Restaurants, shops and office buildings need goods taken the last few hundred metres without a courier. They want a wheeled delivery robot with a robotic arm. It drives on pavements and through lobbies, picks up a bag by its handles, carries it shut away, warm and dry, and hands it into a locker with nobody to help. The hand takes bags from above, but must also come in level, because many compartments are little taller than the bag.

It works among pedestrians, in rain and splash. Anyone must be able to stop it by hand, and if power fails the arm must not drop. It is a premium product: reliable service counts for more than price. The maker assembles robots in its own workshop and buys from the usual moulders, foundries, machinists, sheet-metal and printing firms, foam and rubber converters, electronics assemblers and catalogue suppliers.

| Target | Value |
|---|---|
| Made a year | 60 |
| Goods carried | 10 kg; a bag of 200 x 300 x 190 mm |
| Load on the arm | 2 kg |
| Hand-over, from above | handles 800 mm up, 350 mm beyond the front |
| Items gripped | up to 50 mm thick |
| Speed | 5 km/h |
| Slope, laden | climb 12°, and hold it without power |
| Stop on power loss | 0.5 m from 5 km/h, on the level |
| Turning round | within a 1.0 m circle, arm parked |
| Length, height, arm parked | 850, 1,450 mm |
| Width, however it is driving | 650 mm |
| Ground clearance | 60 mm |
| Empty mass | 120 kg |
| Work between charges | 4 h |
| Depot chargers | 48 V nominal |
| Other tools | ISO 9409-1-31.5-4-M5 face |

## Design

**Turning round in a lobby**

The 1.0 m circle settles the wheels. With car steering at 45° and a 494 mm wheelbase, the robot turns about a point 494 mm from its centreline. Its outer side, 250 mm further out, then sweeps a 1.5 m circle. Four fixed wheels can turn on the spot by skidding, but at 115 kg laden the friction moment is about 0.8 x 1,128 N x 0.247 m = 223 Nm. On a 364 mm track that asks 31 Nm of each wheel.

So all four wheels are driven and steered, each through ±90°. At 54° the robot spins about its middle, and its rounded corners sweep 835 mm. It can also move sideways to line up with a locker.

The wheels are 200 mm hub motors, rated 7 Nm with a 20 Nm peak. For loads I take 105 kg, which is what the units add up to, plus 10 kg of goods. A 12° slope then needs 235 N, and rolling about 25 N more, or 6.5 Nm a wheel. At 159 rpm they reach 6 km/h.

Each motor has an 8 Nm brake that shuts without power. Four give 320 N at the tyre, which holds the slope.

**A corner that steers and springs**

The steering axis meets the wheel's axis, so a kerb blow has little leverage on the steering. Turning a standing tyre takes about 0.8 x 280 N x 20 mm = 4.5 Nm; the drive is rated 20 Nm.

A kerb does bend the kingpin, by an estimated 360 Nm at 0.5 m/s, still to be tested. Its 50 x 80 x 13 crossed roller bearing carries about 20.9 kN x 64 mm / 2 = 670 Nm. At 5 km/h, though, the blow would grow to about 1,000 Nm: the corner must be strengthened, or a speed limit at kerbs added, before release.

Below the yoke, 50 mm parallel links give 8 mm of droop and 11 mm of bump on a 41 N/mm spring. The links are S355 steel; yoke, leg and upright are milled 6061-T6.

**Arm in front, goods in the middle, mast behind**

The battery lies low between the wheels, with the bin above it. The arm's first axis stands 153 mm behind the front face. If arm and mast changed places, that axis would move back 522 mm, more than the hand's 435 mm reach beyond the front at the hand-over.

A lidar on the deck would look into the arm and the open lid, which rises to about 970 mm. On the mast its window starts at 1,047 mm, clear of the lid; the parked arm still crosses part of its view, and the front scanner and cameras must be shown to cover that gap. A camera on the head pans, and tilts down 55° to see the bin's floor.

**From the bin to the locker**

A column with two level links would be simpler, but its hand always points down and can't enter a low compartment. I choose six axes.

The two long links are 260 and 245 mm. To hold handles 800 mm up from above, the fourth axis must stand 246 mm higher, which is 333 mm above the shoulder. That leaves √(505² − 333²) = 380 mm forward. With the 86 mm shoulder and 118 mm wrist offsets, the hand is 584 mm out and 73 mm to one side. J1 turns 7° to bring it straight ahead, 588 − 153 = 435 mm beyond the front.

**What each joint holds**

Two kilograms at 0.77 m is 15 Nm at J2, and the arm's own weight brings it to an estimated 34 Nm. Its motor gives 0.6 Nm x 100 x 0.7 = 42 Nm through the reducer, which is rated 40 Nm.

| Joint | Needs, Nm | Rated, Nm |
|---|---|---|
| J1, on a 12° slope | about 9 | 28 |
| J2 | 34 | 40 |
| J3 | 17 | 28 |
| J4 | 6.8 | 7.7 |
| J5 | 5.3 | 7.7 |
| J6 | little; the load hangs on its axis | 7.7 |

These loads are estimates until measured. Crossed roller bearings carry the outputs. J1 to J5 have spring-applied brakes, so the arm stays up without power.

J1, J3 and the four steering drives share one motor and reducer. J4 to J6 share a smaller pair.

**Holding a bag by its handles**

Friction alone is a poor hold on a soft handle, so the fingertips carry hooks that pass each other beneath it. A self-locking 250 N actuator drives both fingers. Each gets 125 N x 11/40 = 34 N, less friction. Parallel links keep the pads square. Fully open, the hooks stand 63 mm apart.

**Keeping food warm and rain out**

The bin is a lift-out foam tub with 12 mm walls. Inside it is 228 x 332 mm at the floor and 219 mm high under the lid.

The lid weighs about 1.3 kg, centred 0.18 m from its hinge: 2.3 Nm, against 3.5 Nm from a worm motor. A clutch that slips at 6 Nm protects the worm from a hand on the lid. A latch draws the lid onto its seals, and a key frees it when power is off.

Water that passes the lid's gap falls into a gutter round the bin and leaves by four hoses. Foam gaskets close the arm's covers.

**Making sixty a year**

The large shells are injection-moulded PC-ABS, 3 mm thick. Sintering would save the tools, but I estimate it at half as much again per robot. Moulding asks for draft: the end shells draw lengthwise, with sides running in 1 in 60 and level faces sloping 1 in 100.

Smaller covers are sintered PA12, which needs no tools. Arm links are milled from 6061-T6; castings would need patterns and still have their bearing-module bores machined. The frame is laser-cut plate and 25 mm box tube, welded.

**Power and wires**

A bought 48 V, 24 Ah lithium iron phosphate pack holds 1,150 Wh, or 288 W for four hours. Converters make 24 V for arm and steering, and 12 V for computer, lid and head.

Arm cables run through the hollow joints: AWG16 as far as J3, then AWG22 behind a 4 A fuse. Wheel cables rise along the steering axes, where they only twist. Either stop button drops the relays of every drive, and the brakes shut.

**Building and opening it**

1. Weld the frame, bolt on the battery box and four tested corners, then fit electrics and battery.
2. Add rails, then skirts, then the upper frame with computer, lid drive and gutter.
3. Slide on the end shells, then fit the mast and the finished arm.
4. Close with side panels, belly doors, bin and lid.

The battery slides out sideways behind a belly door. Lifting out the bin opens a way to the computer. Joint modules are changed whole, because their motor leads are soldered.

**Check against the brief**

- Volume: planned for 60 a year; the moulds' cost per robot must be worked out. Premium price: not costed.
- Reliable service: not shown; the lives of reducers, bearings and twisting cables are still to be calculated.
- Goods: the bag fits, 200 x 300 x 190 mm in 228 x 332 x 219. The 10 kg load and warmth are to be tested.
- Arm load of 2 kg: to be tested. On estimated torques every joint is within its rating, but J4, the weak one, is at 88%.
- Hand-over: met from above, 435 mm against 350. J4 can turn the hand level; entering a low compartment with a bag is to be tested.
- Grip: met, 63 mm against 50.
- Speed: met, 6 km/h against 5.
- Slope: holding is met, 235 N of 320. Climbing takes 6.5 Nm of the rated 7, which rests on the estimate for rolling; to be tested.
- Power-loss stop: 320 N on 115 kg gives 0.35 m on the level, plus the brakes' delay, which may be 0.11 s at most; to be tested. Down a 12° slope it takes about 1.3 m. The controller therefore keeps it to 2.5 km/h there, which gives 0.33 m plus the delay, but slower trips. Brakes a tenth weak would make that 0.52 m, so the limit is to be tested on the slope.
- Turning circle: met, 835 mm of 1,000.
- Length: met, 766 mm of 850, over the rear camera's hood. Height: met, 1,299 mm of 1,450.
- Width: met, 500 mm straight and about 565 mm with the wheels across, of 650.
- Ground clearance: met, 74 mm under the uprights against 60.
- Mass: met on paper. The nominal figure is 95 kg and the units add up to about 105 kg, of 120; it must be weighed.
- Four hours' work: to be tested; the draw must average under 288 W.
- 48 V supply and ISO tool face: met, with a 48 V pack and four M5 on a 31.5 mm circle.
- Rain: to be tested.
- Stop by hand: open until the front button can be reached safely. A lone button at the rear would be out of easy reach from the front, so a second stands on the right of the front shell, diagonally across from the first and 139 mm behind the front face. It lies about 50 mm outside the circle of the turning shoulder. The long links can still swing over it, about 40 mm above it at level, so a hand reaching for it then depends on the contact stop described below. Both are 0.6 m above the ground, and their contacts are in series, so either one stops every drive.
- Arm held without power: met. Through the reducers the brakes hold 0.62 Nm x 100 = 62 Nm at J2, 0.32 x 100 = 32 Nm at J1 and J3, and 0.12 x 100 = 12 Nm at J4 and J5, against at most 34, 17 and 6.8 Nm. J6 has no brake, so a load held off its axis can turn the tool, but the arm stays up and the self-locking fingers stay shut.

Other points stay open. The tyre clears the yoke by only 2.8 mm at full bump; the tolerances must be added up, and the stroke shortened if they exceed it. A 2.75 mm wall parts two bores in the wrist, and needs a strength calculation. The steering has no brake, and must get one unless the wheels prove to keep their angle without power. Only the controller keeps the arm off body, lid and mast. A hand could be crushed there, so the joint boards also back the arm off when a motor's current shows a contact; the force this allows is to be tested.

The downhill limit and the contact stop belong to the software of the controller and the joint boards, so the model doesn't show them. Both hold up the robot's release until they are written and have passed their tests.

design.py (build123d, millimetres) builds the pieces and their assembly, and ends with product, the parts list, where each made piece names the folder of its shop programs. Its other words: bodies: what moves as one, the first standing still; joins: how the copies of a body hold; joints: a tree, each at 0 in the pose drawn; stops: copies that meet at the end of a range; loops: pins that close a linkage; couples: gears, screws, belts and cables; rolls: how it runs on the floor; springs: their two ends; cables: drawn only; order: each copy with the way it comes from, and how far; show: about six seconds of the product at work; along: threaded on before the wire is fixed; carries: the load of its use; yearly: how many are made in a year; spec: the ratings, loads, sizes and flows of such a product; drives: what moves each axis; tools: tool points with their payload; harnesses: wires and cables with their ends, holds and runs, cut to length. Part 1 of 6:

FILE: design.py
"""Pavement delivery robot: four steered hub motors, a lidded bin, a sensor mast and a six-axis arm with a gripper."""

import functools
import math
from collections import defaultdict
from dataclasses import dataclass, replace

from build123d import *


# ---------------------------------------------------------------- Sizes: x forward, y left, z up

# Chassis
WHEELBASE, TRACK = 494, 364
TYRE_D, TYRE_W, RIM_D = 200, 60, 132
AXLE_Z = TYRE_D / 2
CAP_SEAT, CAP_PCD = 26, 116
BASE_Z, BASE_T = 236, 5
BASE_TOP = BASE_Z + BASE_T
TOP_Z, TOP_T, BAR_T = 341, 4, 10
RAIL_Z, RAIL_Y, RAIL_L = TOP_Z + TOP_T, 115, 480
RAIL_SCREWS, PLATE_SCREWS, FRAME_POSTS = (-210, -70, 70, 210), (-255, 255), (-285, -175, 0, 175, 285)
BAR_L, FRAME_TUBE, OUTRIGGER_L = 600, (25, 2, 3), 100  # the tube is (side, wall, corner radius)
BOX_Z, BOX_W, BOX_L, BOX_T = 105, 226, 468, 2  # battery box
BATTERY, BATTERY_PAD, PAD_GAP, BATTERY_STRIP = (220, 380, 127), (60, 12, 3), 2, (360, 20, 1.5)
BATTERY_GRIP, GRIP_Z, CLAMP_W, CLAMP_T = (90, 24, 15), 85, 64, 3  # the pack's grip recesses, and the clamps that hook into them
HATCH_GAP, HATCH_GASKET_T, HATCH_SCREWS = 3, 4, [(220, 125), (220, 210)]
CLINCH_D, DOOR_STANDOFF_D, DOOR_STANDOFF_L, MAGNET_X, MAGNET_Z, MAGNET_T = 5.4, 7.1, 12, 60, 230, 8

# Corner: origin on the floor under the wheel, y outboard
STEER_Z, YOKE_Z, YOKE_T, CORNER_W = 225, 214, 12, 57.8
LEG_TOP, YOKE_STEP = 208, -58  # the yoke is deeper toward the leg, where it is bent most
TONGUE_Y, TONGUE_H, TONGUE_PLAY = (-98, -91), 3, 0.16  # the leg's tongue in the yoke keeps the wheel's toe
UPRIGHT_Y, LEG_Y, LEG_BACK, PIVOT_Z = -44, -94, -112, (136, 192)
LINK_L, LINK_T, SWING = UPRIGHT_Y - LEG_Y, 10, (-9, 13)  # droop and bump
SHOCK_L = math.hypot(LINK_L, PIVOT_Z[1] - PIVOT_Z[0])
SPRING_SEAT, SPRING_D, SPRING_WIRE = 11, 24, 3.8
SLEEVE_PCD, SLEEVE_TURN, STOP_PINS = 113, 45, [(-32.5, 34), (32.5, 34)]
SLEEVE_Z, SLEEVE_TOP, SLEEVE_D, SLEEVE_W, HOUSING_PCD = 227, 251, 96, 100, 88
KING_BEARING, KING_SEAL, KING_HEAD, KING_PCD = (50, 80, 13), (58, 72, 8), (57, 4), 40  # bearing and seal are (bore, outside, width)
KING_Z = SLEEVE_Z + KING_SEAL[2] + 0.5
KING_TOP = KING_Z + KING_BEARING[2]
KING_RELIEF = 0.2  # under the kingpin's foot, so that the yoke bears on the seal track
PIVOT_SCREW_L, ROD_SCREW_L, SCREW_NECK_L, AXLE_END = 80, 12, 2.4, UPRIGHT_Y - 25
AXLE_FLATS, AXLE_WASHER, PIVOT_WASHER = (10, 16, 3.2), (10.5, 25, 4), (6.4, 12, 1.6)  # a washer is (bore, outside, thickness)
DAMPER_L, BUMP_RUBBER_L, RIM_FLANGE_D = 47, 8, 142

# Shells; a tier is (z, half length, half width, corner radius)
HALF_L, HALF_W, CORNER_R, WALL, SEAM = 369, 250, 70, 3, 1.5
GASKET_T, COLLAR_SEAL, MAST_GAP = 2, (90, 4), 1  # foam strip in the body's seams, lip seal round the arm, sealant round the mast
FLOOR_Z, FLOOR_T, DECK_Z, LOW_CREASE, HIGH_CREASE = 375, BASE_T, 643, 417, 554
SKIRT_LOW, SKIRT_HIGH, SKIRT_TOP, BELLY_Z, BELLY_CREASE = 236, 333, RAIL_Z + WALL, 92, 122
FULL = (HALF_L, HALF_W, CORNER_R)
BODY_TIERS = [(FLOOR_Z, 346, 227, 50), (LOW_CREASE, *FULL), (HIGH_CREASE, *FULL), (DECK_Z, 276, 188, 50)]
SKIRT_TIERS = [(227, 361, 242, 62), (SKIRT_LOW, *FULL), (SKIRT_HIGH, *FULL), (SKIRT_TOP, 349, 230, 52)]
WAIST, RAISED_Z, FLOOR_OPENING, WHEEL_OPENING = (590, 340, 50), 362, (268, 142, 30), (348.5, 239, 60)
DRAFT, FALL, DECK_FLAT = 1 / 60, 1 / 100, 140  # slopes of the sides and of level faces toward the ends
PANEL_X, DOOR_X, DOOR_STEP = 98, 142, 329
RECESS, RECESS_Z = (336, 92, 26), 487
WINDOW, WINDOW_Z, LAMP_Y, LAMP_LENS = (354, 124, 24), 487, 148, (42, 118)
MARKER_Z, MARKER_LENS, MARKER_OPENING, PANE_T = 486, (15, 66, 3), (15.6, 66.6, 3), 3
PORT_X, PORT_Z, PORT_D = 216, 476, 28
LAMP_PITCH, LAMP_DEPTH, CAMERA_PITCH, CAMERA_DEPTH = 74, 13, 34, 15
SHELL_SCREWS = [(x, side * 153) for x in (112, 134) for side in (1, -1)]
SHELL_STUDS, STUD_H, STUD_WASHER = [(279, side * 104) for side in (1, -1)], 7.5, (4.3, 12, 1.6)
PANEL_SCREWS, DOOR_SCREWS = [(-60, 153), (60, 153)], [(x, 208) for x in (-85, 0, 85)]
SKIRT_SCREWS = [(x, side * y) for x, y in ((190, 195), (262, 195), (307, 112)) for side in (1, -1)]
SKIRT_PLAY = 0.7  # added to the screws' holes, for the moulding's shrinkage
LUG_X, LUG_Y, LUG_Z, LUG_W, LUG_H, LUG_T, LUG_BOSS = 87, 207, 543, 16, 10, 5, 12
SERVICE_X, SERVICE_Z = -343, 288
YOKE_RELIEF = (340, 352), (122, 160), (YOKE_Z - 4, YOKE_Z + YOKE_T + 1.5)

# Upper frame, bin and lid
STAND_Z, STAND_T, STAND_POSTS = 551, 10, [(x, y) for x in (175, 245) for y in (-90, 90)]
BIN_X, BIN_L, BIN_W, BIN_TOP, BIN_SILL, BIN_WALL = -12, 268, 372, 611, 589, 12
BIN_PEGS, PEG_D, SEAL_T, SEAL_GAP, LINER_TOP = [(x, y) for x in (-80, 80) for y in (-86, 86)], 26, 6, 4, 625
NOTCH = [(-183, 649), (-171, 639), (-156, 594), (126, 594), (152, 649)]  # its rear edge leans back, so that the lid lifts off the gasket
HINGE, LID_OPEN, LID_LEVER, LEVER_ANGLE = (-190, 629), 93, 30, -65
LID_MOTOR = (HINGE[0] - 14, HINGE[1] - 40)
BRACKET_Y, BRACKET_T, HINGE_ARM_T, ROD_BORE, LID_SCREWS = 98, 4, 5, 6.1, (45, 105)
ROD_SPACER_L, ROD_WASHER_T, NECK_R, NECK_W, TAIL_L, TAIL_R = 5, 1.6, 32.5, 14, 40, 5
STUB_D, STUB_FOOT, STUB_L, SHAFT_BUSH_D = 8, 5.5, 11, 14
HINGE_ARM_Y = BRACKET_Y + BRACKET_T + STUB_FOOT + 0.25
WORM_HOLES = [(x, y) for x in (-35, 13) for y in (-15, 15)]
BRACKET_SCREWS = [(-239, 128), (-203, 128)]
BUSH_RIM, SLIP_D, SLIP_SEAT, SLIP_FLANGE, SLIP_NUT = 1.5, 24, 12, 4, 8  # the lid's slip clutch
LATCH_PIVOT, STRIKER_Z, STRIKER_D, CLAW_T, CLAW_OPEN, LATCH_SCREWS = (136, 582), 613, 5, 6, 32, [(143, -32), (143, 32)]
GUTTER_X, GUTTER_L, GUTTER_W, GUTTER_Z, GUTTER_T, BIN_PLAY = -8, 338, 446, 555, 2, 2.5
GUTTER_FLOOR, RIM_H, RIM_TOP = GUTTER_Z + GUTTER_T, 7, 630
DRAINS, DRAIN_HOSE, LATCH_HOLE = [(140, -190), (140, 190)], (10, 13, 185), (175, -60)  # the hose is (bore, outside, length)

# Lid motor
WORM_GEAR_MOTOR_BOX_L = 58  # gearbox length
WORM_GEAR_MOTOR_BOX_W = 40  # gearbox width
WORM_GEAR_MOTOR_BOX_H = 33  # gearbox height
WORM_GEAR_MOTOR_END = 18  # from the shaft to the gearbox's far end
WORM_GEAR_MOTOR_MOTOR = 31.5  # motor diameter
WORM_GEAR_MOTOR_MOTOR_L = 52  # motor length
WORM_GEAR_MOTOR_SHAFT = 8  # output shaft's diameter
WORM_GEAR_MOTOR_OUT = 15  # shaft beyond the mounting face
WORM_GEAR_MOTOR_FLAT = 7  # shaft across its flat
WORM_GEAR_MOTOR_FLAT_L = 12  # length of the flat
WORM_GEAR_MOTOR_BACK = 0  # shaft beyond the other side (0 = one shaft end)
WORM_GEAR_MOTOR_BOSS = 13  # diameter of the bush round the shaft
WORM_GEAR_MOTOR_BOSS_H = 1  # height of that bush
WORM_GEAR_MOTOR_HX = 48  # fixing holes, along the gearbox
WORM_GEAR_MOTOR_HY = 30  # fixing holes, across
WORM_GEAR_MOTOR_SCREW = 4  # fixing thread, metric coarse
WORM_GEAR_MOTOR_DEEP = 6  # depth of the thread
SHAFT_FLAT, CRANK_HUB = WORM_GEAR_MOTOR_FLAT - WORM_GEAR_MOTOR_SHAFT / 2, 10

# Electrics; a board is (length, width, hole pitch along, hole pitch across)
POWER_BOARD, WHEEL_BOARD, BODY_BOARD = (160, 160, 150, 150), (88, 66, 80, 58), (84, 130, 76, 122)
WHEEL_BOARD_AT, BODY_BOARD_X, COMPUTER_X, SCANNER_X, CONVERTER_Y = (240, 46), -216, 212, 274, 175
CONVERTER_L = {1: 138, -1: 200}  # by side: the logic converter lies left, the drive converter right
CONVERTER_SCREWS = [(end * (length / 2 + 7), side * CONVERTER_Y) for side, length in CONVERTER_L.items() for end in (1, -1)]
COMPUTER_SCREWS = [(x, y) for x in (-20, 20) for y in (-61, 61)]
SCANNER_SCREWS, SERVICE_SCREWS = [(0, -20), (0, 20)], [(-314, -78), (-314, 78)]
BOX_SCREWS, STOP_SCREWS = [(x, y) for x in (-128, 128) for y in (-190, -60, 60, 190)], [(-20, 209), (20, 209)]
BATTERY_HOLE, TRUNK_HOLE, SCANNER_HOLE, GROMMET_D = (96, 216), (-158, -54), (136, 54), 26
LANES, LANE_X, MOUNT_H = (-32, -16, 0, 16, 32, -48), (-110, -20, 70), 3.4
BUS_ORDER = (0, 4, 3, 1, 2)  # the chassis bus goes from the trunk, 0, through the corners of these numbers
SWITCH_Y, CHARGE_Y, STOP_Y, STOP_Z, KEY_Y, KEY_Z, SEAT_T, PANEL_HOLE = -40, 40, 120, 602, -90, 500, 4, 22.5
FRONT_STOP_X, FRONT_SEAT_T = 230, 2.8  # the second stop button, on the right slope of the front shell

# Mast: origin on the floor under its axis
MAST_X, MAST_D, MAST_FLAT = -306, 123, 39
MAST_HOLE = [(MAST_D + 2 * MAST_GAP, HIGH_CREASE + 3), (MAST_D + 2 * MAST_GAP + 1.8, DECK_Z + 1)]
COLUMN, COLUMN_PORTS = (40, 50), [(x, y) for x in (-14, 14) for y in (-19, 19)]
COLUMN_Z, FOOT_SCREWS, FOOT_DOWELS = STAND_Z + STAND_T, [(x, y) for x in (-14, 26) for y in (-39, 39)], [(6, -39), (6, 39)]
COLUMN_TOP, LIDAR_Z, MAST_TOP, LIDAR_TOP, CONE_Z, PAN_Z, CROWN_Z, AERIAL_Z = 1016, 1022, 1048, 1099, 1114, 1188, 1243, 1263
STRIP_Z, STRIP_LENS, STRIP_PITCH = 816, (16, 194), 170
MAST_SCREWS = [(y, z) for y in (-10, 10) for z in (711, 908)]
LIDAR_EAR_R, LIDAR_EARS, HEAD_SCREWS = 55, (0, 110, -110), [(44, 0), (-39, 21), (-39, -21)]
SPINE_BORE, SPINE_D, SPINE_X, SPINE_W, HOOD_Z = 106, 131, -43.5, 86, LIDAR_TOP + 1
SPINE_SCREWS, DUCT_W, DUCT_X = [(x, side * y) for x, y in ((-48.5, 34), (-57, 16)) for side in (1, -1)], 16, -63.5
POD_X, POD_Z, POD = 52, 1219, (59, 122, 36)
PAN, TILT, TILT_RANGE = 21, 32, 55

# Arm: x of its frame points along the reach, y toward the grey cover
ARM_X, J1_Z, SHOULDER_X, SHOULDER_Z, CAP_Z = 216, 679, 86, 713, 724
UPPER_ARM, FOREARM, WRIST, FLANGE = 260, 245, 118, 100
UPPER_Y, UPPER_BACK, FORE_BACK, COVER_T = 72, 89, -23, 6
FORE_COVER_T, FORE_FLOORS, SHOULDER_LID_T = 12, (3, 9, 14), 9
COVER_GASKET_T, COVER_GAP, SHOULDER_LID_PCD = 1, 0.7, 75.4  # the covers' foam gaskets, free and squeezed
COVER_THREAD, HAND_THREAD = 7.5, 9  # depth tapped for the covers' screws
COVER_HOLE = 3.1  # ISO 273 coarse, for the shrinkage of the long printed covers
J4_Y, WRIST_Y, J5_OUT, J6_OUT = 46, 73, 88, 63
YAW, UPPER_RISE, FORE_RISE = 160, 132.5, 40
UPPER_SCREWS = [(x, side * y) for x, y in ((0, 28), (UPPER_ARM / 2, 22), (UPPER_ARM, 28)) for side in (-1, 1)]
FORE_SCREWS = [(x, side * y) for x, y in ((48, 27), (125, 23), (203, 20)) for side in (-1, 1)]
BAND_W, BAND_T, BAND_STRETCH, GAP = 9, 1, 1.2, 1

# Gripper: z along the tool from the flange; a row is (z, width, thickness, corner radius)
GRIPPER_ROWS = [(0, 60, 60, 29.5), (14, 60, 60, 29.5), (28, 61, 57, 27), (42, 69, 51, 21), (56, 84, 44, 15), (70, 101, 39, 11), (84, 108, 37, 10), (98, 108, 36, 10)]
CRANK_PIN, LINK_PIN, FINGER_BAR, CRANK_ARM = (18, 80), (31, 74), 40, 11
FINGER_LEAN, FINGER_MID, TOOL_L = -15, 9, 146
GRIPPER_SCREWS, ACTUATOR_Z, ACTUATOR_PLAY = [(24, 50), (17, 36)], (24, 64), 0.3

BOARD_T, STANDOFF_H, STANDOFF_STUD = 1.6, 10, 4
PITCH = {2: 0.4, 2.5: 0.45, 3: 0.5, 4: 0.7, 5: 0.8, 6: 1, 8: 1.25}
CLEAR = {2: 2.4, 2.5: 2.9, 3: 3.4, 4: 4.5, 5: 5.5, 6: 6.6, 8: 9}
CAP_HEAD = {2: (3.8, 1.5), 2.5: (4.5, 2), 3: (5.5, 2.5), 4: (7, 3), 5: (8.5, 4), 6: (10, 5), 8: (13, 6)}  # ISO 4762: head, key
BUTTON_HEAD = {3: (5.7, 1.65, 2), 4: (7.6, 2.2, 2.5), 5: (9.5, 2.75, 3), 6: (10.5, 3.3, 4)}  # ISO 7380: head, height, key
SUNK_HEAD = {3: (6.72, 2), 4: (8.96, 2.5), 5: (11.2, 3)}  # ISO 10642: head, key
PILOT = 2.3  # for a 2.9 tapping screw in plastics
PIN_HOLE, SLIP_HOLE = {3: 2.98, 5: 4.98, 8: 7.97}, {3: 3.03, 5: 5.02}  # reamed for dowels: pressed, and sliding
DOWEL_D, DOWEL_L = 5, 10
DIAMOND_D, DIAMOND_LAND, DIAMOND_W = 4.95, 1, 3.4  # head of the second pin of a pair
CUP_SCREWS, WAVE_WASHER_H, SEAT_FIT = 8, 0.5, 0.01
OUTER_NIP, INNER_NIP, PILOT_H = 0.1, 0.04, 2  # the output bearing's rings stand so far out of their seats; the flexspline's pilot


@dataclass(eq=False)
class Brake:
    """A spring-applied brake on a rotor shaft."""

    name: str
    torque: float  # N m
    watts: float
    shaft: float
    d: float
    high: float
    circle: float  # of its two M2 screws
    disc: float
    grams: tuple  # body, disc


ARM_BRAKE = Brake("Brake", torque=0.32, watts=4, shaft=17, d=39, high=10, circle=34, disc=30, grams=(55, 10))
HEAVY_BRAKE = Brake("Heavy brake", torque=0.62, watts=6, shaft=17, d=48, high=10, circle=43, disc=37, grams=(85, 16))
WRIST_BRAKE = Brake("Wrist brake", torque=0.12, watts=2.5, shaft=12, d=28, high=8, circle=24.5, disc=21, grams=(20, 5))


@dataclass(eq=False)
class Drive:
    """One size of joint module. Its z runs from the output face to the board at the back."""

    name: str
    link_d: float
    d: float
    flange: tuple  # diameter, thickness
    bolts: tuple  # output: circle, thread, number
    roller: tuple  # crossed roller bearing: bore, outside, width
    spline: tuple  # circular spline: outside, width, bolt circle, pitch diameter
    cup: tuple  # flexspline: length, boss diameter, boss thickness, bolt circle, thread
    tube: tuple  # outside, wall
    ball: tuple  # rotor bearings: bore, outside, width
    motor: tuple  # outside, air gap diameter, rotor bore, stack, end winding
    brake: float  # length kept free for one
    pilot: float  # bore of the flexspline's boss
    rating: tuple  # N m rated and peak, degrees a second
    board: tuple  # diameter, screw circle, screw length
    tie: float  # length of the screws through the reducer
    radial: tuple  # screws to the link: number, length
    like: object = None  # the size that it takes its other parts from
    own: tuple = ()

    def __post_init__(self):
        self.large = self.d > 60
        self.roller_z = self.flange[1] + 0.5
        self.boss_z = self.roller_z + self.roller[2]
        self.radial_z = self.boss_z + self.roller[2] / 2
        self.mouth_z = self.radial_z - BAND_W / 2
        self.motor_z = self.boss_z + self.cup[0]
        self.spline_z = self.motor_z - self.spline[1]
        self.front_z = self.motor_z + 1.3
        self.winding_z = self.motor_z + 1 + self.ball[2]
        self.stack_z = self.winding_z + self.motor[4]
        self.end_z = self.stack_z + self.motor[3] + self.motor[4] + 2
        self.floor_z = self.end_z + 1.8
        self.rear_z = self.end_z + 1 - WAVE_WASHER_H - self.ball[2]
        self.ring_z = self.floor_z + self.brake + 0.5
        self.board_z = self.ring_z + 5.7
        self.band_bore = self.link_d - 2 * BAND_T - BAND_STRETCH
        self.window_d = self.brake + 4
        self.window_z = self.board_z - self.window_d / 2 - 1.5
        self.lead_r = self.motor[0] / 2 - 3

    def piece(self, part):
        return f"{self.name if part in self.own or not self.like else self.like.name} {part}"


LARGE = Drive("Large", link_d=82, d=72, flange=(50, 8), bolts=(41, 4, 6), roller=(30, 55, 10), spline=(70, 6, 62, 50.8), cup=(14.5, 35, 3, 23, 4),
              tube=(12, 1), ball=(17, 26, 5), motor=(50, 35, 26, 14, 4), brake=12, pilot=16, rating=(28, 57, 180), board=(68, 59, 25), tie=35, radial=(6, 10))
SMALL = Drive("Small", link_d=60, d=52, flange=(33, 7), bolts=(26, 3, 4), roller=(20, 36, 8), spline=(50, 4.5, 44, 35.6), cup=(11.5, 25, 2.5, 15, 3),
              tube=(8, 0.8), ball=(12, 18, 4), motor=(38, 25, 18, 8, 3), brake=0, pilot=10, rating=(7.7, 19, 180), board=(49.5, 43, 16), tie=30, radial=(3, 8))
# J2: the full-length cup of size 20 and a longer motor; 0.6 N m x 100 x 0.7 gives 42 N m
HEAVY = replace(LARGE, name="Heavy", like=LARGE, spline=(70, 7.5, 62, 50.8), cup=(24.5, *LARGE.cup[1:]), motor=(50, 35, 26, 20, 4), rating=(40, 80, 125), tie=45,
                own=("circular spline", "flexspline", "wave generator", "stator", "rotor", "bearing housing", "motor housing", "rotor shaft", "cable tube"))
ELBOW = replace(LARGE, name="Elbow", like=LARGE, own=("joint board",))  # J3: its board fuses the thinner wires of the wrist
BRAKED = replace(SMALL, name="Wrist", like=SMALL, brake=9, board=(*SMALL.board[:2], 25), own=("end shield", "rotor shaft", "cable tube", "joint board"))  # J4 and J5
BOARD_SCREWS, LEAD_ANGLE, LEAD_HOLE = (90, 210, 330), 270, 4
WRIST_LEAD_ANGLE = 50  # the wrist brake's leads
LEAD_WINDOWS = {LARGE: (66, LEAD_ANGLE), BRAKED: (WRIST_LEAD_ANGLE, LEAD_ANGLE), SMALL: ()}
SHIELD_BRAKES = {LARGE: (ARM_BRAKE, HEAVY_BRAKE), BRAKED: (WRIST_BRAKE,), SMALL: ()}
SOCKET_PEG = (19, 2.7)  # Micro-Fit sockets on the large board
POWER_PEGS = [(-28, -70.3), (-12, -70.3), (5.7, -62.8), (5.7, -75.2)]  # Mega-Fit sockets on the power board

X, Y, Z = Vector(1, 0, 0), Vector(0, 1, 0), Vector(0, 0, 1)
ON_BASE = (Align.CENTER, Align.CENTER, Align.MIN)
CUT, KEEP = Mode.SUBTRACT, Mode.INTERSECT
SIDES = (1, -1)

# ---------------------------------------------------------------- Features, added to the part that is being built


def level(z):
    return Plane.XY.offset(z)


def side_view(y):
    """Sketch plane with x to the right and z up; it extrudes toward -y."""
    return Plane.XZ.offset(-y)


def upright_plane(origin, normal):
    """Sketch plane on a wall, with its y up."""
    return Plane(origin, x_dir=Z.cross(Vector(normal)), z_dir=normal)


def polar(r, angle, z=0):
    return Vector(r * math.cos(math.radians(angle)), r * math.sin(math.radians(angle)), z)


def bolt_circle(d, count, z=0, first=0):
    return [polar(d / 2, first + k * 360 / count, z) for k in range(count)]


def at_height(points, z):
    return [(x, y, z) for x, y in points]


def both_ends(points):
    return [(way * x, way * y) for way in SIDES for x, y in points]


def block(xs, ys, zs, mode=Mode.ADD):
    with Locations((sum(xs) / 2, sum(ys) / 2, sum(zs) / 2)):
        Box(abs(xs[1] - xs[0]), abs(ys[1] - ys[0]), abs(zs[1] - zs[0]), mode=mode)


def bosses(d, starts, way, length, mode=Mode.ADD):
    with Locations(*[Plane(start, z_dir=way) for start in starts]):
        Cylinder(d / 2, length, align=ON_BASE, mode=mode)


def holes(d, starts, way, depth):
    bosses(d, starts, way, depth, CUT)


def tapped(m, starts, way, depth):
    """Blind threads, with the tap drill going three pitches deeper."""
    holes(m, starts, way, depth)
    holes(m - PITCH[m], starts, way, depth + 3 * PITCH[m])


def countersunk(m, mouths, depth, wider=0):
    """Holes for ISO 10642 heads; a mouth is (middle of the head's top, way in)."""
    head, bore = SUNK_HEAD[m][0], CLEAR[m] + wider
    for start, way in mouths:
        turned([(0, -2), (head + 0.2, -2), (head + 0.2, -0.1), (bore, (head - bore) / 2), (bore, depth), (0, depth)], Plane(start, z_dir=way), CUT)


def turned(profile, plane=Plane.XY, mode=Mode.ADD, rounds=None):
    """Revolves (diameter, z) points about the plane's z; rounds gives radii by point number."""
    with BuildSketch(Plane(plane.origin, x_dir=plane.x_dir, z_dir=-plane.y_dir)) as section:
        add(outline([(d / 2, z) for d, z in profile], rounds))
    revolve(section.sketch, Axis(plane.origin, plane.z_dir), mode=mode)


def ring(bore, d, z0, z1, mode=Mode.ADD):
    turned([(bore, z0), (d, z0), (d, z1), (bore, z1)], mode=mode)


def outline(points, rounds=None):
    """A polygon; rounds is one radius for all corners, or radii by point number."""
    anticlockwise = sum(a[0] * b[1] - a[1] * b[0] for a, b in zip(points, points[1:] + points[:1])) > 0
    radii = rounds if isinstance(rounds, dict) else dict.fromkeys(range(len(points)) if rounds else (), rounds)
    with BuildSketch() as sketch:
        Polygon(*(points if anticlockwise else points[::-1]), align=None)
        for k, radius in radii.items():
            fillet(sketch.vertices().sort_by_distance((*points[k], 0))[0], radius)
    return sketch.sketch


def oblong(width, height, radius=None, centre=(0, 0)):
    """A rounded rectangle; without a radius its ends are half round."""
    with BuildSketch() as sketch:
        with Locations(centre):
            if radius:
                RectangleRounded(width, height, radius)
            else:
                SlotOverall(max(width, height), min(width, height), rotation=90 * (height > width))
    return sketch.sketch


def disc(d):
    with BuildSketch() as sketch:
        Circle(d / 2)
    return sketch.sketch


def lever(a, ra, b, rb):
    """The outline round two circles."""
    a, b = Vector(a), Vector(b)
    heading = math.degrees(math.atan2((b - a).Y, (b - a).X))
    spread = math.degrees(math.acos((ra - rb) / (b - a).length))
    with BuildSketch() as sketch:
        with BuildLine():
            near = ThreePointArc(*[a + polar(ra, heading + turn) for turn in (spread, 180, -spread)])
            far = ThreePointArc(*[b + polar(rb, heading + turn) for turn in (-spread, 0, spread)])
            Line(near @ 1, far @ 0)
            Line(far @ 1, near @ 0)
        make_face()
    return sketch.sketch


def pad(sketch, plane, amount, mode=Mode.ADD):
    extrude(plane * sketch, amount=amount, dir=plane.z_dir, mode=mode)


def taper(first, first_plane, second, second_plane, mode=Mode.ADD):
    loft([(first_plane * first).face(), (second_plane * second).face()], ruled=True, mode=mode)


def drafted(half_l, half_w, r):
    """Plan of a shell: beyond the middle panel its sides run in a little."""
    y = half_w - (half_l - PANEL_X) * DRAFT
    return outline(both_ends([(PANEL_X, -half_w), (half_l, -y), (half_l, y), (PANEL_X, half_w)]), dict.fromkeys((1, 2, 5, 6), r))


def pitched(z, start, way):
    """Drafts a top face (way 1) or an underside (way -1) from start toward both ends."""
    for end in SIDES:
        pad(outline([(end * start, z), (end * 400, z - way * (400 - start) * FALL), (end * 400, z + way), (end * start, z + way)]), side_view(300), 600, CUT)


def tiers(rows, wall=0):
    """A faceted body through rounded rectangles; with a wall, the room inside it."""
    faces = []
    for k, (z, half_l, half_w, r) in enumerate(rows):
        inward = 1 if k < len(rows) / 2 else -1
        rise, inset = (wall, wall * 0.45) if k in (0, len(rows) - 1) else (wall * 0.45, wall)
        faces.append((level(z + inward * rise) * drafted(half_l - inset, half_w - inset, r - inset)).face())
    loft(faces, ruled=True)


# ---------------------------------------------------------------- Shells, lid and bin


def side_at(x):
    return HALF_W - (x - PANEL_X) * DRAFT


def marker_plane(end, side):
    out, x = Vector(end, side, 0).normalized(), HALF_L - CORNER_R
    return upright_plane(Vector(end * x, side * (side_at(x) - CORNER_R), MARKER_Z) + out * (CORNER_R - 0.4), out)


FACE = upright_plane((HALF_L, 0, WINDOW_Z), X)
LAMP_PLANES = [upright_plane((HALF_L, side * LAMP_Y, WINDOW_Z), X) for side in SIDES]
FRONT_CAMERA = upright_plane((HALF_L, 0, PORT_Z), X)
REAR_SLOPE = Vector(HALF_L - BODY_TIERS[-1][1], 0, DECK_Z - HIGH_CREASE) / (DECK_Z - HIGH_CREASE)
STOP_PLANE = upright_plane(Vector(-HALF_L, STOP_Y, HIGH_CREASE) + REAR_SLOPE * (STOP_Z - HIGH_CREASE), REAR_SLOPE.cross(Y))
KEY_PLANE = upright_plane((-HALF_L, KEY_Y, KEY_Z), -X)
SIDE_SLOPE = (HALF_W - BODY_TIERS[-1][2]) / (DECK_Z - HIGH_CREASE)
FRONT_STOP = upright_plane((FRONT_STOP_X, (STOP_Z - HIGH_CREASE) * SIDE_SLOPE - side_at(FRONT_STOP_X), STOP_Z), (DRAFT, -1, SIDE_SLOPE))
PORT_PLANES = [upright_plane((PORT_X, side * side_at(PORT_X), PORT_Z), (DRAFT, side, 0)) for side in SIDES]
LAMP_SCREWS, CAMERA_SCREWS = [(0, side * LAMP_PITCH / 2) for side in SIDES], [(side * CAMERA_PITCH / 2, 0) for side in SIDES]


@functools.cache
def body_form(wall=0):
    """The cargo body, chamfered above and below, with a fuller cheek in the middle of each side."""
    with BuildPart() as form:
        tiers(BODY_TIERS, wall)
        taper(drafted(160 - wall, 242 - wall, 2), level(FLOOR_Z + wall), drafted(187 - wall, HALF_W - wall - 0.2, 2), level(LOW_CREASE + 0.5 + wall))
        pitched(DECK_Z - wall, DECK_FLAT, 1)
        pitched(FLOOR_Z + wall, PANEL_X, -1)
    return form.part


@functools.cache
def body_skin():
    with BuildPart() as skin:
        add(body_form())
        add(body_form(WALL), mode=CUT)
        pad(drafted(*FLOOR_OPENING), level(FLOOR_Z - 1), 10, CUT)
    return skin.part


def notch(grow):
    """Side outline of the lid's opening."""
    corners = [Vector(corner) for corner in NOTCH]
    normals = [(b - a).normalized().cross(Z) for a, b in zip(corners, corners[1:])]
    shifts = [normals[0], *[(a + b) / (1 + a.dot(b)) for a, b in zip(normals, normals[1:])], normals[-1]]
    return outline([tuple(corner + shift * grow)[:2] for corner, shift in zip(corners, shifts)], {2: 8 + grow, 3: 8 + grow})


def side_cross(grow):
    """Side outline of the middle panel."""
    x, end, z = PANEL_X + grow, RECESS[0] / 2 + grow, RECESS[1] / 2 + grow
    half = [(x, -200), (x, -z - 0.4), (end, 0.4 - z), (end, z - 0.4), (x, z + 0.4), (x, 200)]
    return outline([(way * a, RECESS_Z + way * b) for way in SIDES for a, b in half], dict.fromkeys((2, 3, 8, 9), RECESS[2] + grow))


def camera_seat(plane, under):
    seat = plane.offset(-CAMERA_DEPTH)
    pad(oblong(CAMERA_PITCH + 9, PORT_D + 6, 8), seat, CAMERA_DEPTH - under)
    holes(16, [seat.origin], plane.z_dir, CAMERA_DEPTH)
    holes(PORT_D + 0.6, [plane.offset(-PANE_T).origin], plane.z_dir, PANE_T + 1)
    holes(PILOT, [seat.from_local_coords(screw) for screw in CAMERA_SCREWS], plane.z_dir, 9)


def make_port_holder():
    with BuildPart() as holder:
        camera_seat(Plane.XY, WALL)
    return holder.part


def make_marker_holder():
    """A light shaft behind the lens, bonded into the corner of a shell."""
    with BuildPart() as holder:
        pad(oblong(25, LAMP_PITCH + 10, 3), level(-LAMP_DEPTH), LAMP_DEPTH)
        bosses(2 * (CORNER_R - WALL), [(0, -60, 0.4 - CORNER_R)], Y, 120, KEEP)
        pad(oblong(*MARKER_OPENING), level(-PANE_T), PANE_T, CUT)
        pad(oblong(11, 62, 2), level(-LAMP_DEPTH), LAMP_DEPTH, CUT)
        holes(PILOT, at_height(LAMP_SCREWS, -LAMP_DEPTH), Z, 9)
    return holder.part


def fork_slot(end, x, y):
    return lever((end * x, y), 4.3, (end * (x - 16), y), 5.5)


def body_end(end):
    add(body_skin())
    block((0, end * 400), (-300, 300), (300, 700), KEEP)
    pad(side_cross(SEAM / 2), side_view(300), 600, CUT)
    pad(notch(SEAM / 2), side_view(300), 600, CUT)
    for side in SIDES:
        pad(oblong(*MARKER_OPENING), marker_plane(end, side).offset(-5), 7, CUT)
    feet = [(end * x, y, FLOOR_Z) for x, y in SHELL_SCREWS]
    bosses(10, feet, Z, 2.5)
    holes(CLEAR[4], feet, Z, 2 * WALL)
    holes(DRAIN_HOSE[1], [(end * x, y, FLOOR_Z) for x, y in DRAINS], Z, 2 * WALL)
    for stud in SHELL_STUDS:  # forks that slide onto the studs
        pad(fork_slot(end, *stud), level(FLOOR_Z), 2 * WALL, CUT)


def make_front_shell():
    with BuildPart() as shell:
        body_end(1)
        pad(oblong(WINDOW[0] + 6, WINDOW[1] + 6, WINDOW[2] + 3), FACE.offset(-PANE_T - WALL), WALL + 1)
        for plane, depth, screws in [*[(plane, LAMP_DEPTH, LAMP_SCREWS) for plane in LAMP_PLANES], (FRONT_CAMERA, CAMERA_DEPTH, CAMERA_SCREWS)]:
            for screw in screws:  # bosses
                turned([(0, 8.8), (PILOT, 8.8), (PILOT, 0), (6, 0), (6.4, depth - 4), (0, depth - 4)], Plane(plane.from_local_coords((*screw, -depth)), z_dir=X))
                holes(PILOT, [plane.from_local_coords((*screw, -depth))], X, 8.8)
        for plane in LAMP_PLANES:
            pad(oblong(20, 62, 4), plane.offset(-7), 7, CUT)
        holes(16, [FRONT_CAMERA.origin], -X, 7)
        for plane in PORT_PLANES:
            holes(PORT_D + 0.6, [plane.offset(1).origin], -Y * plane.z_dir.Y, 6)
        for d, depth in ((PANEL_HOLE, -1), (32, FRONT_SEAT_T)):  # drilled and spot-faced after moulding: a raised seat here would catch in the mould
            holes(d, [FRONT_STOP.offset(-depth).origin], -FRONT_STOP.z_dir, 6)
        pad(oblong(WINDOW[0] + 1.6, WINDOW[1] + 1.6, WINDOW[2] + 0.8), FACE.offset(-PANE_T), 6, CUT)
        holes(LARGE.link_d + 4, [(ARM_X, 0, DECK_Z)], -Z, 6)
    return shell.part


def make_arm_collar():
    bore = LARGE.link_d + 2
    with BuildPart() as collar:
        turned([(COLLAR_SEAL[0], 0), (112, 0), (112, 1.5), (98, 8.5), (bore, 8.5), (bore, COLLAR_SEAL[1]), COLLAR_SEAL])
        for side in SIDES:  # seams
            pad(outline([(side * y, z) for y, z in ((55.4, 0), (57, 0), (57, 9), (41, 9), (41, 7.9), (48.8, 7.9), (55.4, 1.3))]), Plane.YZ.offset(-0.4), 0.8, CUT)
    return collar.part


def make_collar_seal():
    (d, high), shaft = COLLAR_SEAL, LARGE.link_d
    with BuildPart() as seal:
        turned([(shaft + 3, 0), (d + 0.3, 0), (d + 0.3, high), (shaft + 3, high), (shaft - 0.6, high / 2 + 0.4), (shaft - 0.6, high / 2 - 0.4)])
    return seal.part


def make_rear_shell():
    (_, low), (_, high) = MAST_HOLE
    with BuildPart() as shell:
        body_end(-1)
        turned([(0, low), *MAST_HOLE, (0, high)], Plane((MAST_X, 0, 0)), CUT)
        for plane in (STOP_PLANE, KEY_PLANE):  # IEC 60947-5-1 size 22
            turned([(0, -SEAT_T), (36, -SEAT_T), (44, -2.5), (0, -2.5)], plane)
            holes(PANEL_HOLE, [plane.offset(-SEAT_T).origin], plane.z_dir, SEAT_T + 1)
    return shell.part


def make_mast_sealant():
    (outer, low), (_, high), axis = *MAST_HOLE, Plane((MAST_X, 0, 0))
    with BuildPart() as sill:
        turned([(MAST_D - 2 * WALL, low), (outer, low), (outer, low + MAST_GAP), (MAST_D - 2 * WALL, low + MAST_GAP)], axis)
        block((-400, MAST_X - 53), (-70, 70), (low, DECK_Z), KEEP)
    with BuildPart() as bead:
        turned([(MAST_D, low), *MAST_HOLE, (MAST_D, high)], axis)
        add(body_skin(), mode=KEEP)
        add(sill.part)
    return bead.part


def lid_gasket(end):
    """Stuck on a shell's edge under the lid, and drawn free."""
    with BuildPart() as strip:
        add(body_skin())
        pad(notch(SEAM / 2), side_view(300), 600, KEEP)
        pad(notch(SEAM / 2 - GASKET_T), side_view(300), 600, CUT)
        block((end * (PANEL_X + GASKET_T - SEAM / 2), end * 400), (-300, 300), (300, 700), KEEP)
    return strip.part


def make_front_gasket():
    return lid_gasket(1)


def make_rear_gasket():
    return lid_gasket(-1)


def panel_bounds():
    with BuildPart() as bounds:
        taper(side_cross(-SEAM / 2), side_view(HALF_W + 1), side_cross(-SEAM / 2 - 1.5), side_view(100))
        pad(notch(SEAM / 2), side_view(300), 200, CUT)
    return bounds.part


def make_panel_gasket():
    """Stuck on a side panel's edge: up one seam, along the sill and down the other."""
    with BuildPart() as strip:
        add(body_skin())
        pad(side_cross(GASKET_T - SEAM / 2) - notch(SEAM / 2 - GASKET_T), side_view(300), 100, KEEP)
        add(panel_bounds(), mode=CUT)
    return strip.part


def make_side_panel():
    face = upright_plane((0, HALF_W, RECESS_Z), Y)
    with BuildPart() as panel:
        add(body_skin())
        add(panel_bounds(), mode=KEEP)
        taper(oblong(278, 62, 10), face.offset(-10 - WALL), oblong(324, 86, 22), face.offset(-2))
        taper(oblong(272, 58, 8), face.offset(-10), oblong(320, 82, 21), face.offset(0.1), CUT)
        for x in (-86, 86):  # gussets between wall and foot
            with BuildPart():
                pad(outline([(x - 0.6, 195), (x + 0.6, 195), (x + 1.2, 249), (x - 1.2, 249)]), level(FLOOR_Z), 70)
                pad(outline([(196, 377), (240, 377), (248, 418), (248, 436)]), Plane.YZ.offset(x - 2), 4, KEEP)
        holes(CLEAR[4], at_height(PANEL_SCREWS, FLOOR_Z), Z, WALL)
    return panel.part


def make_panel_lug():
    """Bonded inside a side panel, it reaches in under the lid's opening."""
    wall = HALF_W - WALL - LUG_Y
    with BuildPart() as lug:
        pad(outline([(-7, -LUG_H), (wall, -LUG_H), (wall, 8), (wall - 3, 8), (wall - 20, 0), (-7, 0)]), Plane.YZ.offset(-LUG_W / 2), LUG_W)
        holes(PILOT, [(0, 0, 0)], -Z, LUG_H)
    return lug.part


def make_shell_lug():
    """Bonded inside a shell, it reaches across the seam to the panel's lug."""
    seam, wall = PANEL_X - LUG_X, HALF_W - WALL - LUG_Y
    far, near = [(seam + x, wall - x * DRAFT) for x in (40, 3)]
    with BuildPart() as lug:
        pad(outline([(-7, -7), (seam + 16, -7), far, near, (near[0], 7), (-7, 7)]), level(-LUG_T / 2), LUG_T)
        pad(outline([far, near, (near[0], wall - 4), (far[0], wall - 4)]), level(-7), 14)
        holes(CLEAR[3], [(0, 0, -LUG_T / 2)], Z, LUG_T)
    return lug.part


def make_lid():
    """Built shut."""
    with BuildPart() as lid:
        add(body_skin())
        pad(notch(-SEAM / 2), side_view(300), 600, KEEP)
        for side in SIDES:  # ribs that take the hinge arms
            inner = side * (HINGE_ARM_Y - 9)
            block((HINGE[0] + 36, 135), (inner, side * HINGE_ARM_Y), (LINER_TOP, DECK_Z - 1))
            holes(PILOT, [(HINGE[0] + x, inner, HINGE[1] + 3) for x in LID_SCREWS], Y * side, 9)
        for x in (-72, 132):
            block((x, x + WALL), (-184, 184), (DECK_Z - 11, DECK_Z - 1))
        x = LATCH_PIVOT[0]  # beam and ears of the striker
        block((x - 4, x + 4), (-HINGE_ARM_Y, HINGE_ARM_Y), (LINER_TOP + 1.5, DECK_Z - 1))
        for y in (12, -4):
            pad(lever((x, STRIKER_Z), 6, (x, DECK_Z - 9), 7.5), side_view(y), 8)
        holes(STRIKER_D + 0.2, [(x, -12, STRIKER_Z)], Y, 24)
    return lid.part


def make_lid_pad():
    """The lid's raised outer skin."""
    with BuildPart() as skin:
        taper(oblong(270, 330, 24), level(0), oblong(236, 300, 16), level(11))
        taper(oblong(250, 310, 18), level(0), oblong(230, 292, 13), level(8.5), CUT)
    return skin.part


def bin_form(wall=0):
    """Drafted two degrees; cables pass between its two skids, whose pegs sit in the floor plate."""
    foot, lean, length, width = FLOOR_Z + 9, 16, BIN_L - 2 * wall, BIN_W - 2 * wall
    with BuildPart() as form:
        taper(oblong(length - lean, width - lean, 30 - wall), level(foot + wall), oblong(length, width, 38 - wall), level(BIN_TOP))
        for side in () if wall else SIDES:
            taper(oblong(228, 36, 10, (0, side * 88)), level(FLOOR_Z), oblong(230, 38, 11, (0, side * 88)), level(foot))
        for x, y in () if wall else BIN_PEGS:
            turned([(0, 0), (PEG_D, 0), (PEG_D - 2, -FLOOR_T), (0, -FLOOR_T)], Plane((x, y, FLOOR_Z)))
    return form.part


def above_rim(gap, mode):
    """Cuts or keeps all that lies more than gap above the bin's stepped rim."""
    run, top, sill = gap * 2 / 3, BIN_TOP + gap, BIN_SILL + gap
    steps = [(-150, top), (run - 119, top), (run - 110, sill), (96 - run, sill), (105 - run, top), (150, top), (150, DECK_Z), (-150, DECK_Z)]
    pad(outline(steps, {2: 8 - gap, 3: 8 - gap}), side_view(200), 400, mode)


def make_bin():
    """Insulated foam tub; its sides are cut down to the sill of the lid's opening."""
    with BuildPart() as tub:
        add(bin_form())
        add(bin_form(BIN_WALL), mode=CUT)
        above_rim(0, CUT)
    return tub.part


def make_bin_seal():
    with BuildPart() as tape:
        pad(oblong(BIN_L - 7, BIN_W - 7, 34.5) - oblong(BIN_L - 19, BIN_W - 19, 28.5), level(BIN_SILL), 40)
        above_rim(0, KEEP)
        above_rim(SEAL_T, CUT)
    return tape.part


def round_bin(gap):
    return oblong(BIN_L + 2 * gap, BIN_W + 2 * gap, 38 + gap, (BIN_X, 0))


def make_gutter():
    """Lies under the whole gap round the bin, and drains at its four corners. Its inner wall is the rim that stands up in the lid's opening."""
    t, floor, high, rim = GUTTER_T, GUTTER_FLOOR, DECK_Z - GUTTER_Z, BIN_W / 2 + BIN_PLAY
    rear, front, lugs = GUTTER_X - GUTTER_L / 2, GUTTER_X + GUTTER_L / 2, at_height(both_ends([(LUG_X, LUG_Y), (-LUG_X, LUG_Y)]), LUG_Z + LUG_T)
    with BuildPart() as gutter:
        pad(oblong(GUTTER_L, GUTTER_W, 8, (GUTTER_X, 0)), level(GUTTER_Z), high)
        add(body_form(WALL + 1), mode=KEEP)
        pad(oblong(GUTTER_L - 2 * t, GUTTER_W - 2 * t, 8 - t, (GUTTER_X, 0)), level(floor), high, CUT)
        pad(round_bin(BIN_PLAY + t), level(floor), RIM_TOP - floor)
        for side in SIDES:
            block((rear + 1, front - 1), (side * rim, side * (rim + t)), (floor, RIM_TOP))
        pad(round_bin(BIN_PLAY), level(GUTTER_Z), high, CUT)
        pad(notch(-RIM_H), side_view(300), 600, CUT)
        holes(4, [(BIN_X + x, -rim - t, BIN_SILL - 3) for x in (-70, 70)], Y, 2 * (rim + t))  # weep holes over the seal
        for x, y in both_ends(DRAINS):
            block((x - 8, x + 8), (y - 4, y + 4), (floor, floor + 10), CUT)
            turned([(0, -12), (DRAIN_HOSE[0] - 1, -12), (DRAIN_HOSE[0] + 0.6, -9), (DRAIN_HOSE[0] + 0.6, 0), (0, 0)], Plane((x, y, GUTTER_Z)))
        holes(7, at_height(both_ends(DRAINS), floor), -Z, 15)
        pad(latch_foot(), level(STAND_Z), GUTTER_Z - STAND_Z)
        holes(CLEAR[4], at_height(LATCH_SCREWS, STAND_Z), Z, floor - STAND_Z)
        bosses(10, [(rear + 8, side * 50, STAND_Z) for side in SIDES], Z, GUTTER_Z - STAND_Z)  # feet on the mast table
        bosses(10, lugs, Z, LUG_BOSS)
        holes(CLEAR[3], lugs, Z, LUG_BOSS)
        for side, ys, z in ((1, (-7, 24), floor + 5), (-1, (-2, 7), BIN_SILL)):  # ways of the hinge arms, and of crank and rod
            block((rear, rear + t), [side * (HINGE_ARM_Y + y) for y in ys], (z, DECK_Z), CUT)
        block((front - t, front), (-CLAW_T, CLAW_T), (BIN_SILL, DECK_Z), CUT)
        pad(oblong(44, 14), upright_plane((front - t, -70, BIN_SILL), X), t, CUT)  # for the latch's lead and release cable
        block((front - 14, front), (-96, -44), (BIN_SILL + 8, BIN_SILL + 8 + t))  # its canopy
    return gutter.part


def make_gutter_seal():
    """The drafted bin squeezes it by a quarter as it drops home."""
    with BuildPart() as tape:
        pad(round_bin(BIN_PLAY) - round_bin(BIN_PLAY - 5), level(BIN_SILL - 11), 6)
    return tape.part

def make_lid_liner():
    """Foam under the lid: it shuts the bin, and squeezes its seal by a third."""
    room = (BIN_L - 2 * BIN_WALL, BIN_W - 2 * BIN_WALL)
    with BuildPart() as liner:
        taper(oblong(BIN_L - 2.5, BIN_W - 2.5, 37), level(BIN_SILL), oblong(BIN_L, BIN_W, 38), level(LINER_TOP))
        taper(oblong(*room, 26), level(BIN_SILL), oblong(room[0] - 2, room[1] - 2, 25), level(BIN_TOP + SEAL_GAP), CUT)
        above_rim(SEAL_GAP, KEEP)
    return liner.part


@functools.cache
def skirt_form(wall=0):
    """The chassis cover: a chamfered band with a raised middle, a belly between the wheels and a chin at each end."""
    w, waist = wall, WAIST[1] / 2 - WALL + wall / 2
    with BuildPart() as belly:
        faces = []
        for z, x, y in [(BELLY_Z + w, 126 - w, 242 - w), (BELLY_CREASE, 146 - w, HALF_W - w), (SKIRT_LOW + 4, 194 - w, HALF_W - w)]:
            quarter = [(x, y - 8 - (x - PANEL_X) * DRAFT), (x - 8, y - (x - 8 - PANEL_X) * DRAFT), (PANEL_X, y)]
            faces.append((level(z) * outline(both_ends(quarter + [(-a, b) for a, b in quarter[::-1]]))).face())
        loft(faces, ruled=True)
    with BuildPart() as raised:
        top = RAISED_Z - w
        taper(drafted(187 - w, HALF_W - w - 0.2, 2), level(SKIRT_HIGH - 0.5 - w), drafted(156 - w, 244 - w, 2), level(top + 1))
        for end, side in both_ends([(1, 1), (1, -1)]):
            split(bisect_by=Plane((0, side * 160, top + 1), z_dir=(end * FALL, side * 2.2 * FALL, 1)), keep=Keep.BOTTOM)
        pad(outline(both_ends([(200, waist + 1.5), (PANEL_X, waist), (-PANEL_X, waist), (-200, waist + 1.5)])), level(300), 80, CUT)
    with BuildPart() as form:
        tiers(SKIRT_TIERS, w)
        pitched(SKIRT_TIERS[0][0] + w, 170, -1)
        pitched(SKIRT_TOP - w, 322, 1)
        add([belly.part, raised.part])
        taper(drafted(351 - w / 2, 96 - w / 2, 2), level(196 + w), drafted(HALF_L - w - 0.2, 156 - w / 2, 2), level(SKIRT_LOW + 0.5 + w))
    return form.part


@functools.cache
def skirt_skin():
    def waist(inset):
        return oblong(WAIST[0] - 2 * inset, WAIST[1] - 2 * inset, WAIST[2] - inset)

    with BuildPart() as skin:
        add(skirt_form())
        taper(waist(0), level(RAIL_Z + 1), waist(0.3), level(FLOOR_Z - 1))
        add(skirt_form(WALL), mode=CUT)
        pad(drafted(*WHEEL_OPENING), level(BELLY_Z - 1), SKIRT_LOW - BELLY_Z, CUT)
        taper(waist(WALL + 0.5), level(SKIRT_TOP), waist(WALL + 0.2), level(FLOOR_Z), CUT)
        pad(oblong(536, 284, 12), level(RAIL_Z - 1), 10, CUT)
    return skin.part


def door_outline(grow):
    half = [(PANEL_X + grow, 400), (PANEL_X + grow, DOOR_STEP + grow + 0.5), (DOOR_X + grow, DOOR_STEP + grow), (DOOR_X + grow, 140 + grow), (170, 118 + grow), (170, 60)]
    return outline(half + [(-x, z) for x, z in half[::-1]], {2: 4 + grow, 9: 4 + grow})


def yoke_relief(end, side):
    xs, ys, zs = YOKE_RELIEF
    with BuildPart() as relief:
        block([end * x for x in xs], [side * y for y in ys], zs)
    return relief.part


def skirt_end(end):
    def chin(depth):
        return Plane((end * (361 - depth), 0, 219), x_dir=Y, z_dir=(end * 40, 0, -18))

    add(skirt_skin())
    block((0, end * 400), (-300, 300), (0, 400), KEEP)
    pad(door_outline(SEAM / 2), side_view(300), 600, CUT)
    taper(oblong(160, 18), chin(5.5), oblong(163, 21), chin(1))
    taper(oblong(154, 12), chin(2.5), oblong(157, 15), chin(-1), CUT)
    countersunk(4, [((end * x, y, SKIRT_TOP), -Z) for x, y in SKIRT_SCREWS], WALL, SKIRT_PLAY)
    for side in SIDES:  # clears the steered yokes
        add(yoke_relief(end, side), mode=CUT)


def make_front_skirt():
    with BuildPart() as skirt:
        skirt_end(1)
        pad(outline([(-62, SKIRT_TOP), (62, SKIRT_TOP), (63, FLOOR_Z), (-63, FLOOR_Z)]), Plane.YZ.offset(260), 40, CUT)  # the scanner's view
        pad(oblong(140, 74, None, (SCANNER_X - 33, 0)), level(RAIL_Z - 1), 10, CUT)
    return skirt.part


def make_rear_skirt():
    mouth, depth = upright_plane((-HALF_L, 0, SERVICE_Z), X), HALF_L + SERVICE_X - 1
    with BuildPart() as skirt:
        skirt_end(-1)
        taper(oblong(177, 67, 13), mouth.offset(1), oblong(175, 65, 13), mouth.offset(depth))  # well of the service panel
        taper(oblong(172, 62, 10), mouth, oblong(170, 60, 10), mouth.offset(depth), CUT)
    return skirt.part


def make_belly_door():
    with BuildPart() as door:
        add(skirt_skin())
        taper(door_outline(-SEAM / 2), side_view(HALF_W + 1), door_outline(-SEAM / 2 - 1.5), side_view(100), KEEP)
        block((-110, 110), (100, WAIST[1] / 2 + 1), (300, RAISED_Z - 2), CUT)
        pad(outline([(-100, 198), (100, 198), (102, 240), (-102, 240)]), level(BELLY_Z), WALL)  # foot under the battery box
        holes(CLEAR[4], at_height(DOOR_SCREWS, BELLY_Z), Z, WALL)
    return door.part


def make_front_window():
    with BuildPart() as pane:
        pad(oblong(*WINDOW), Plane.XY, PANE_T)
        for side in SIDES:
            pad(oblong(LAMP_LENS[0] + 0.6, LAMP_LENS[1] + 0.6, None, (side * LAMP_Y, 0)), Plane.XY, PANE_T, CUT)
        holes(PORT_D + 0.6, [(0, PORT_Z - WINDOW_Z, 0)], Z, PANE_T)
    return pane.part


def make_lamp_lens():
    with BuildPart() as lens:
        pad(oblong(*LAMP_LENS), Plane.XY, PANE_T)
    return lens.part


def make_marker_lens():
    with BuildPart() as lens:
        pad(oblong(*MARKER_LENS), Plane.XY, PANE_T)
    return lens.part


def make_strip_lens():
    with BuildPart() as lens:
        pad(oblong(*STRIP_LENS), Plane.XY, PANE_T)
    return lens.part


def make_port_glass():
    with BuildPart() as pane:
        Cylinder(PORT_D / 2, PANE_T, align=ON_BASE)
    return pane.part


# ---------------------------------------------------------------- Mast

STRIP_PLANES = [upright_plane((0, side * (MAST_D / 2 - 0.5), STRIP_Z), Y * side) for side in SIDES]
REAR_CAMERA = upright_plane((-91, 0, 1269), -X)
STEM_D, STEM_Z = 20, (PAN_Z - 40, PAN_Z + 18)
PAN_MOTOR_Z, BEAM_T, CONE_LUG_T, SOCKET_D, CROWN_SCREW_Z = PAN_Z - 28, 7, 9, 36, STEM_Z[1] - 5
SERVO_HOLES = [(-20, 0, z) for z in (-6, 6)]
NICHE_X, NICHE_W, NICHE_Z, SERVO_CASE = POD_X - 10, 54, (POD_Z - 19, POD_Z + 11.5), (23, 20)
BUSH_AT, CABLE_BUSH, AERIAL_PEG = Vector(31, 30, POD_Z + 2), (14, 5), (30, 0)


def waisted(flat, z0, z1):
    """Side outline of what the long flats take off the front and back of the mast."""
    return [(flat + 30, z0 - 33), (flat, z0), (flat, z1), (flat + 30, z1 + 33)]


def make_mast_shell():
    low, floor = HIGH_CREASE + 4, upright_plane((COLUMN[0] / 2, 0, STRIP_Z), X)
    brim, mouth = (oblong(104, 296, 14), floor.offset(19)), floor.offset(45)
    with BuildPart() as room:
        ring(0, MAST_D - 2 * WALL, low - 1, MAST_TOP + 1)
        for end in SIDES:
            pad(outline([(end * x, z) for x, z in waisted(MAST_FLAT - WALL, 692, 948)]), side_view(70), 140, CUT)
        taper(oblong(70, 253, 8), floor, *brim, CUT)
        taper(*brim, oblong(84, 305, 14), mouth, CUT)  # leaves a wall behind both ends of the recess
        for plane in STRIP_PLANES:
            pad(oblong(STRIP_LENS[0] + 6, STRIP_LENS[1] + 6), plane.offset(-PANE_T - 2), 6, CUT)
        block((52, 70), (-40, 40), (991, 1011), CUT)
    with BuildPart() as seams:
        for end in SIDES:
            outer, inner = (outline([(end * x, z) for x, z in waisted(MAST_FLAT - back, 694 - 0.4 * back, 946 + 0.4 * back)], {1: 12 + back, 2: 12 + back}) for back in (4.8, 4))
            pad(outer - inner, side_view(70), 140)
        turned([(MAST_D - 1.2, low), (MAST_D + 2, low), (MAST_D + 2, MAST_TOP), (MAST_D - 1.2, MAST_TOP)], Plane.XY.rotated((0, 0, 70)), KEEP)
    with BuildPart() as shell:
        turned([(0, low), (MAST_D, low), (MAST_D, MAST_TOP - 2), (MAST_D - 3, MAST_TOP), (0, MAST_TOP)], Plane.XY.rotated((0, 0, 70)))
        for end in SIDES:
            pad(outline([(end * x, z) for x, z in waisted(MAST_FLAT, 694, 946)], {1: 12, 2: 12}), side_view(70), 140, CUT)
        add(room.part, mode=CUT)
        taper(oblong(64, 247, 6), floor.offset(WALL), oblong(90, 284, 12), floor.offset(19.5), CUT)
        taper(oblong(90, 284, 12), floor.offset(19.5), oblong(70, 298, 12), mouth, CUT)
        for plane in STRIP_PLANES:
            pad(oblong(STRIP_LENS[0] + 0.6, STRIP_LENS[1] + 0.8), plane.offset(-PANE_T), 6, CUT)
            pad(oblong(STRIP_LENS[0] - 5, STRIP_LENS[1] - 5), plane.offset(-10), 10, CUT)
        pad(oblong(68, 13), upright_plane((50, 0, 1001), X).offset(5), 12, CUT)  # vent
        holes(3, [(50, y, 1001) for y in range(-20, 21, 5)], X, 8)
        holes(CLEAR[4], [(COLUMN[0] / 2, y, z) for y, z in MAST_SCREWS], X, WALL)
        block((-70, SPINE_X + 0.5), (-60, 60), (COLUMN_TOP - 0.5, MAST_TOP + 1), CUT)  # for the spine
        ring(MAST_D - 1.2, MAST_D + 2, 648, 649, CUT)  # seam above the deck
        add(seams.part, mode=CUT)  # seams round both flats
    return shell.part


def make_mast_plate():
    with BuildPart() as plate:
        pad(oblong(60, 243, 5), Plane.XY, 2)
        holes(CLEAR[4], [(y, z - STRIP_Z, 0) for y, z in MAST_SCREWS], Z, 2)
    return plate.part


def column_section():
    """Extruded box with a screw port in each corner."""
    with BuildSketch() as section:
        RectangleRounded(*COLUMN, 3)
        RectangleRounded(COLUMN[0] - 8, 26, 2, mode=CUT)
        RectangleRounded(16, COLUMN[1] - 8, 2, mode=CUT)
        with Locations(*COLUMN_PORTS):
            Circle(2.1, mode=CUT)
    return section.sketch


def make_mast_column():
    with BuildPart() as column:
        pad(column_section(), level(COLUMN_Z), COLUMN_TOP - COLUMN_Z)
        holes(5, at_height(COLUMN_PORTS, COLUMN_Z), Z, 14)
        holes(5, at_height(COLUMN_PORTS, COLUMN_TOP), -Z, 14)
        holes(4, [(COLUMN[0] / 2, y, z) for y, z in MAST_SCREWS], -X, 5)
        for side in SIDES:
            holes(3, [(0, side * COLUMN[1] / 2, STRIP_Z + end * STRIP_PITCH / 2) for end in SIDES], -Y * side, 5)
    return column.part


def make_mast_foot():
    with BuildPart() as foot:
        pad(oblong(58, 96, 8, (7, 0)), Plane.XY, STAND_T)
        holes(24, [(0, 0, 0)], Z, STAND_T)
        countersunk(5, [((x, y, 0), Z) for x, y in COLUMN_PORTS], STAND_T)
        holes(CLEAR[5], at_height(FOOT_SCREWS, 0), Z, STAND_T)
        holes(SLIP_HOLE[DOWEL_D], at_height(FOOT_DOWELS, 0), Z, STAND_T)
    return foot.part


def spine_plan():
    """The segment behind the lidar."""
    with BuildSketch() as plan:
        Circle(SPINE_D / 2)
        with Locations((SPINE_X - 20, 0)):
            Rectangle(40, SPINE_W, mode=KEEP)
    return plan.sketch


def duct_plan(start, length):
    return oblong(length, DUCT_W, 5.5, (start + length / 2, 0))


def make_lidar_deck():
    thick = LIDAR_Z - COLUMN_TOP
    with BuildPart() as deck:
        Cylinder(58, thick, align=ON_BASE)
        pad(spine_plan(), Plane.XY, thick)
        pad(duct_plan(DUCT_X + 1, 24), Plane.XY, thick, CUT)
        holes(24, [(0, 0, 0)], Z, thick)
        holes(3, [polar(LIDAR_EAR_R, angle) for angle in LIDAR_EARS], Z, thick)
        countersunk(5, [((x, y, thick), -Z) for x, y in COLUMN_PORTS], thick)
        countersunk(4, [((x, y, 0), Z) for x, y in SPINE_SCREWS], thick)
    return deck.part
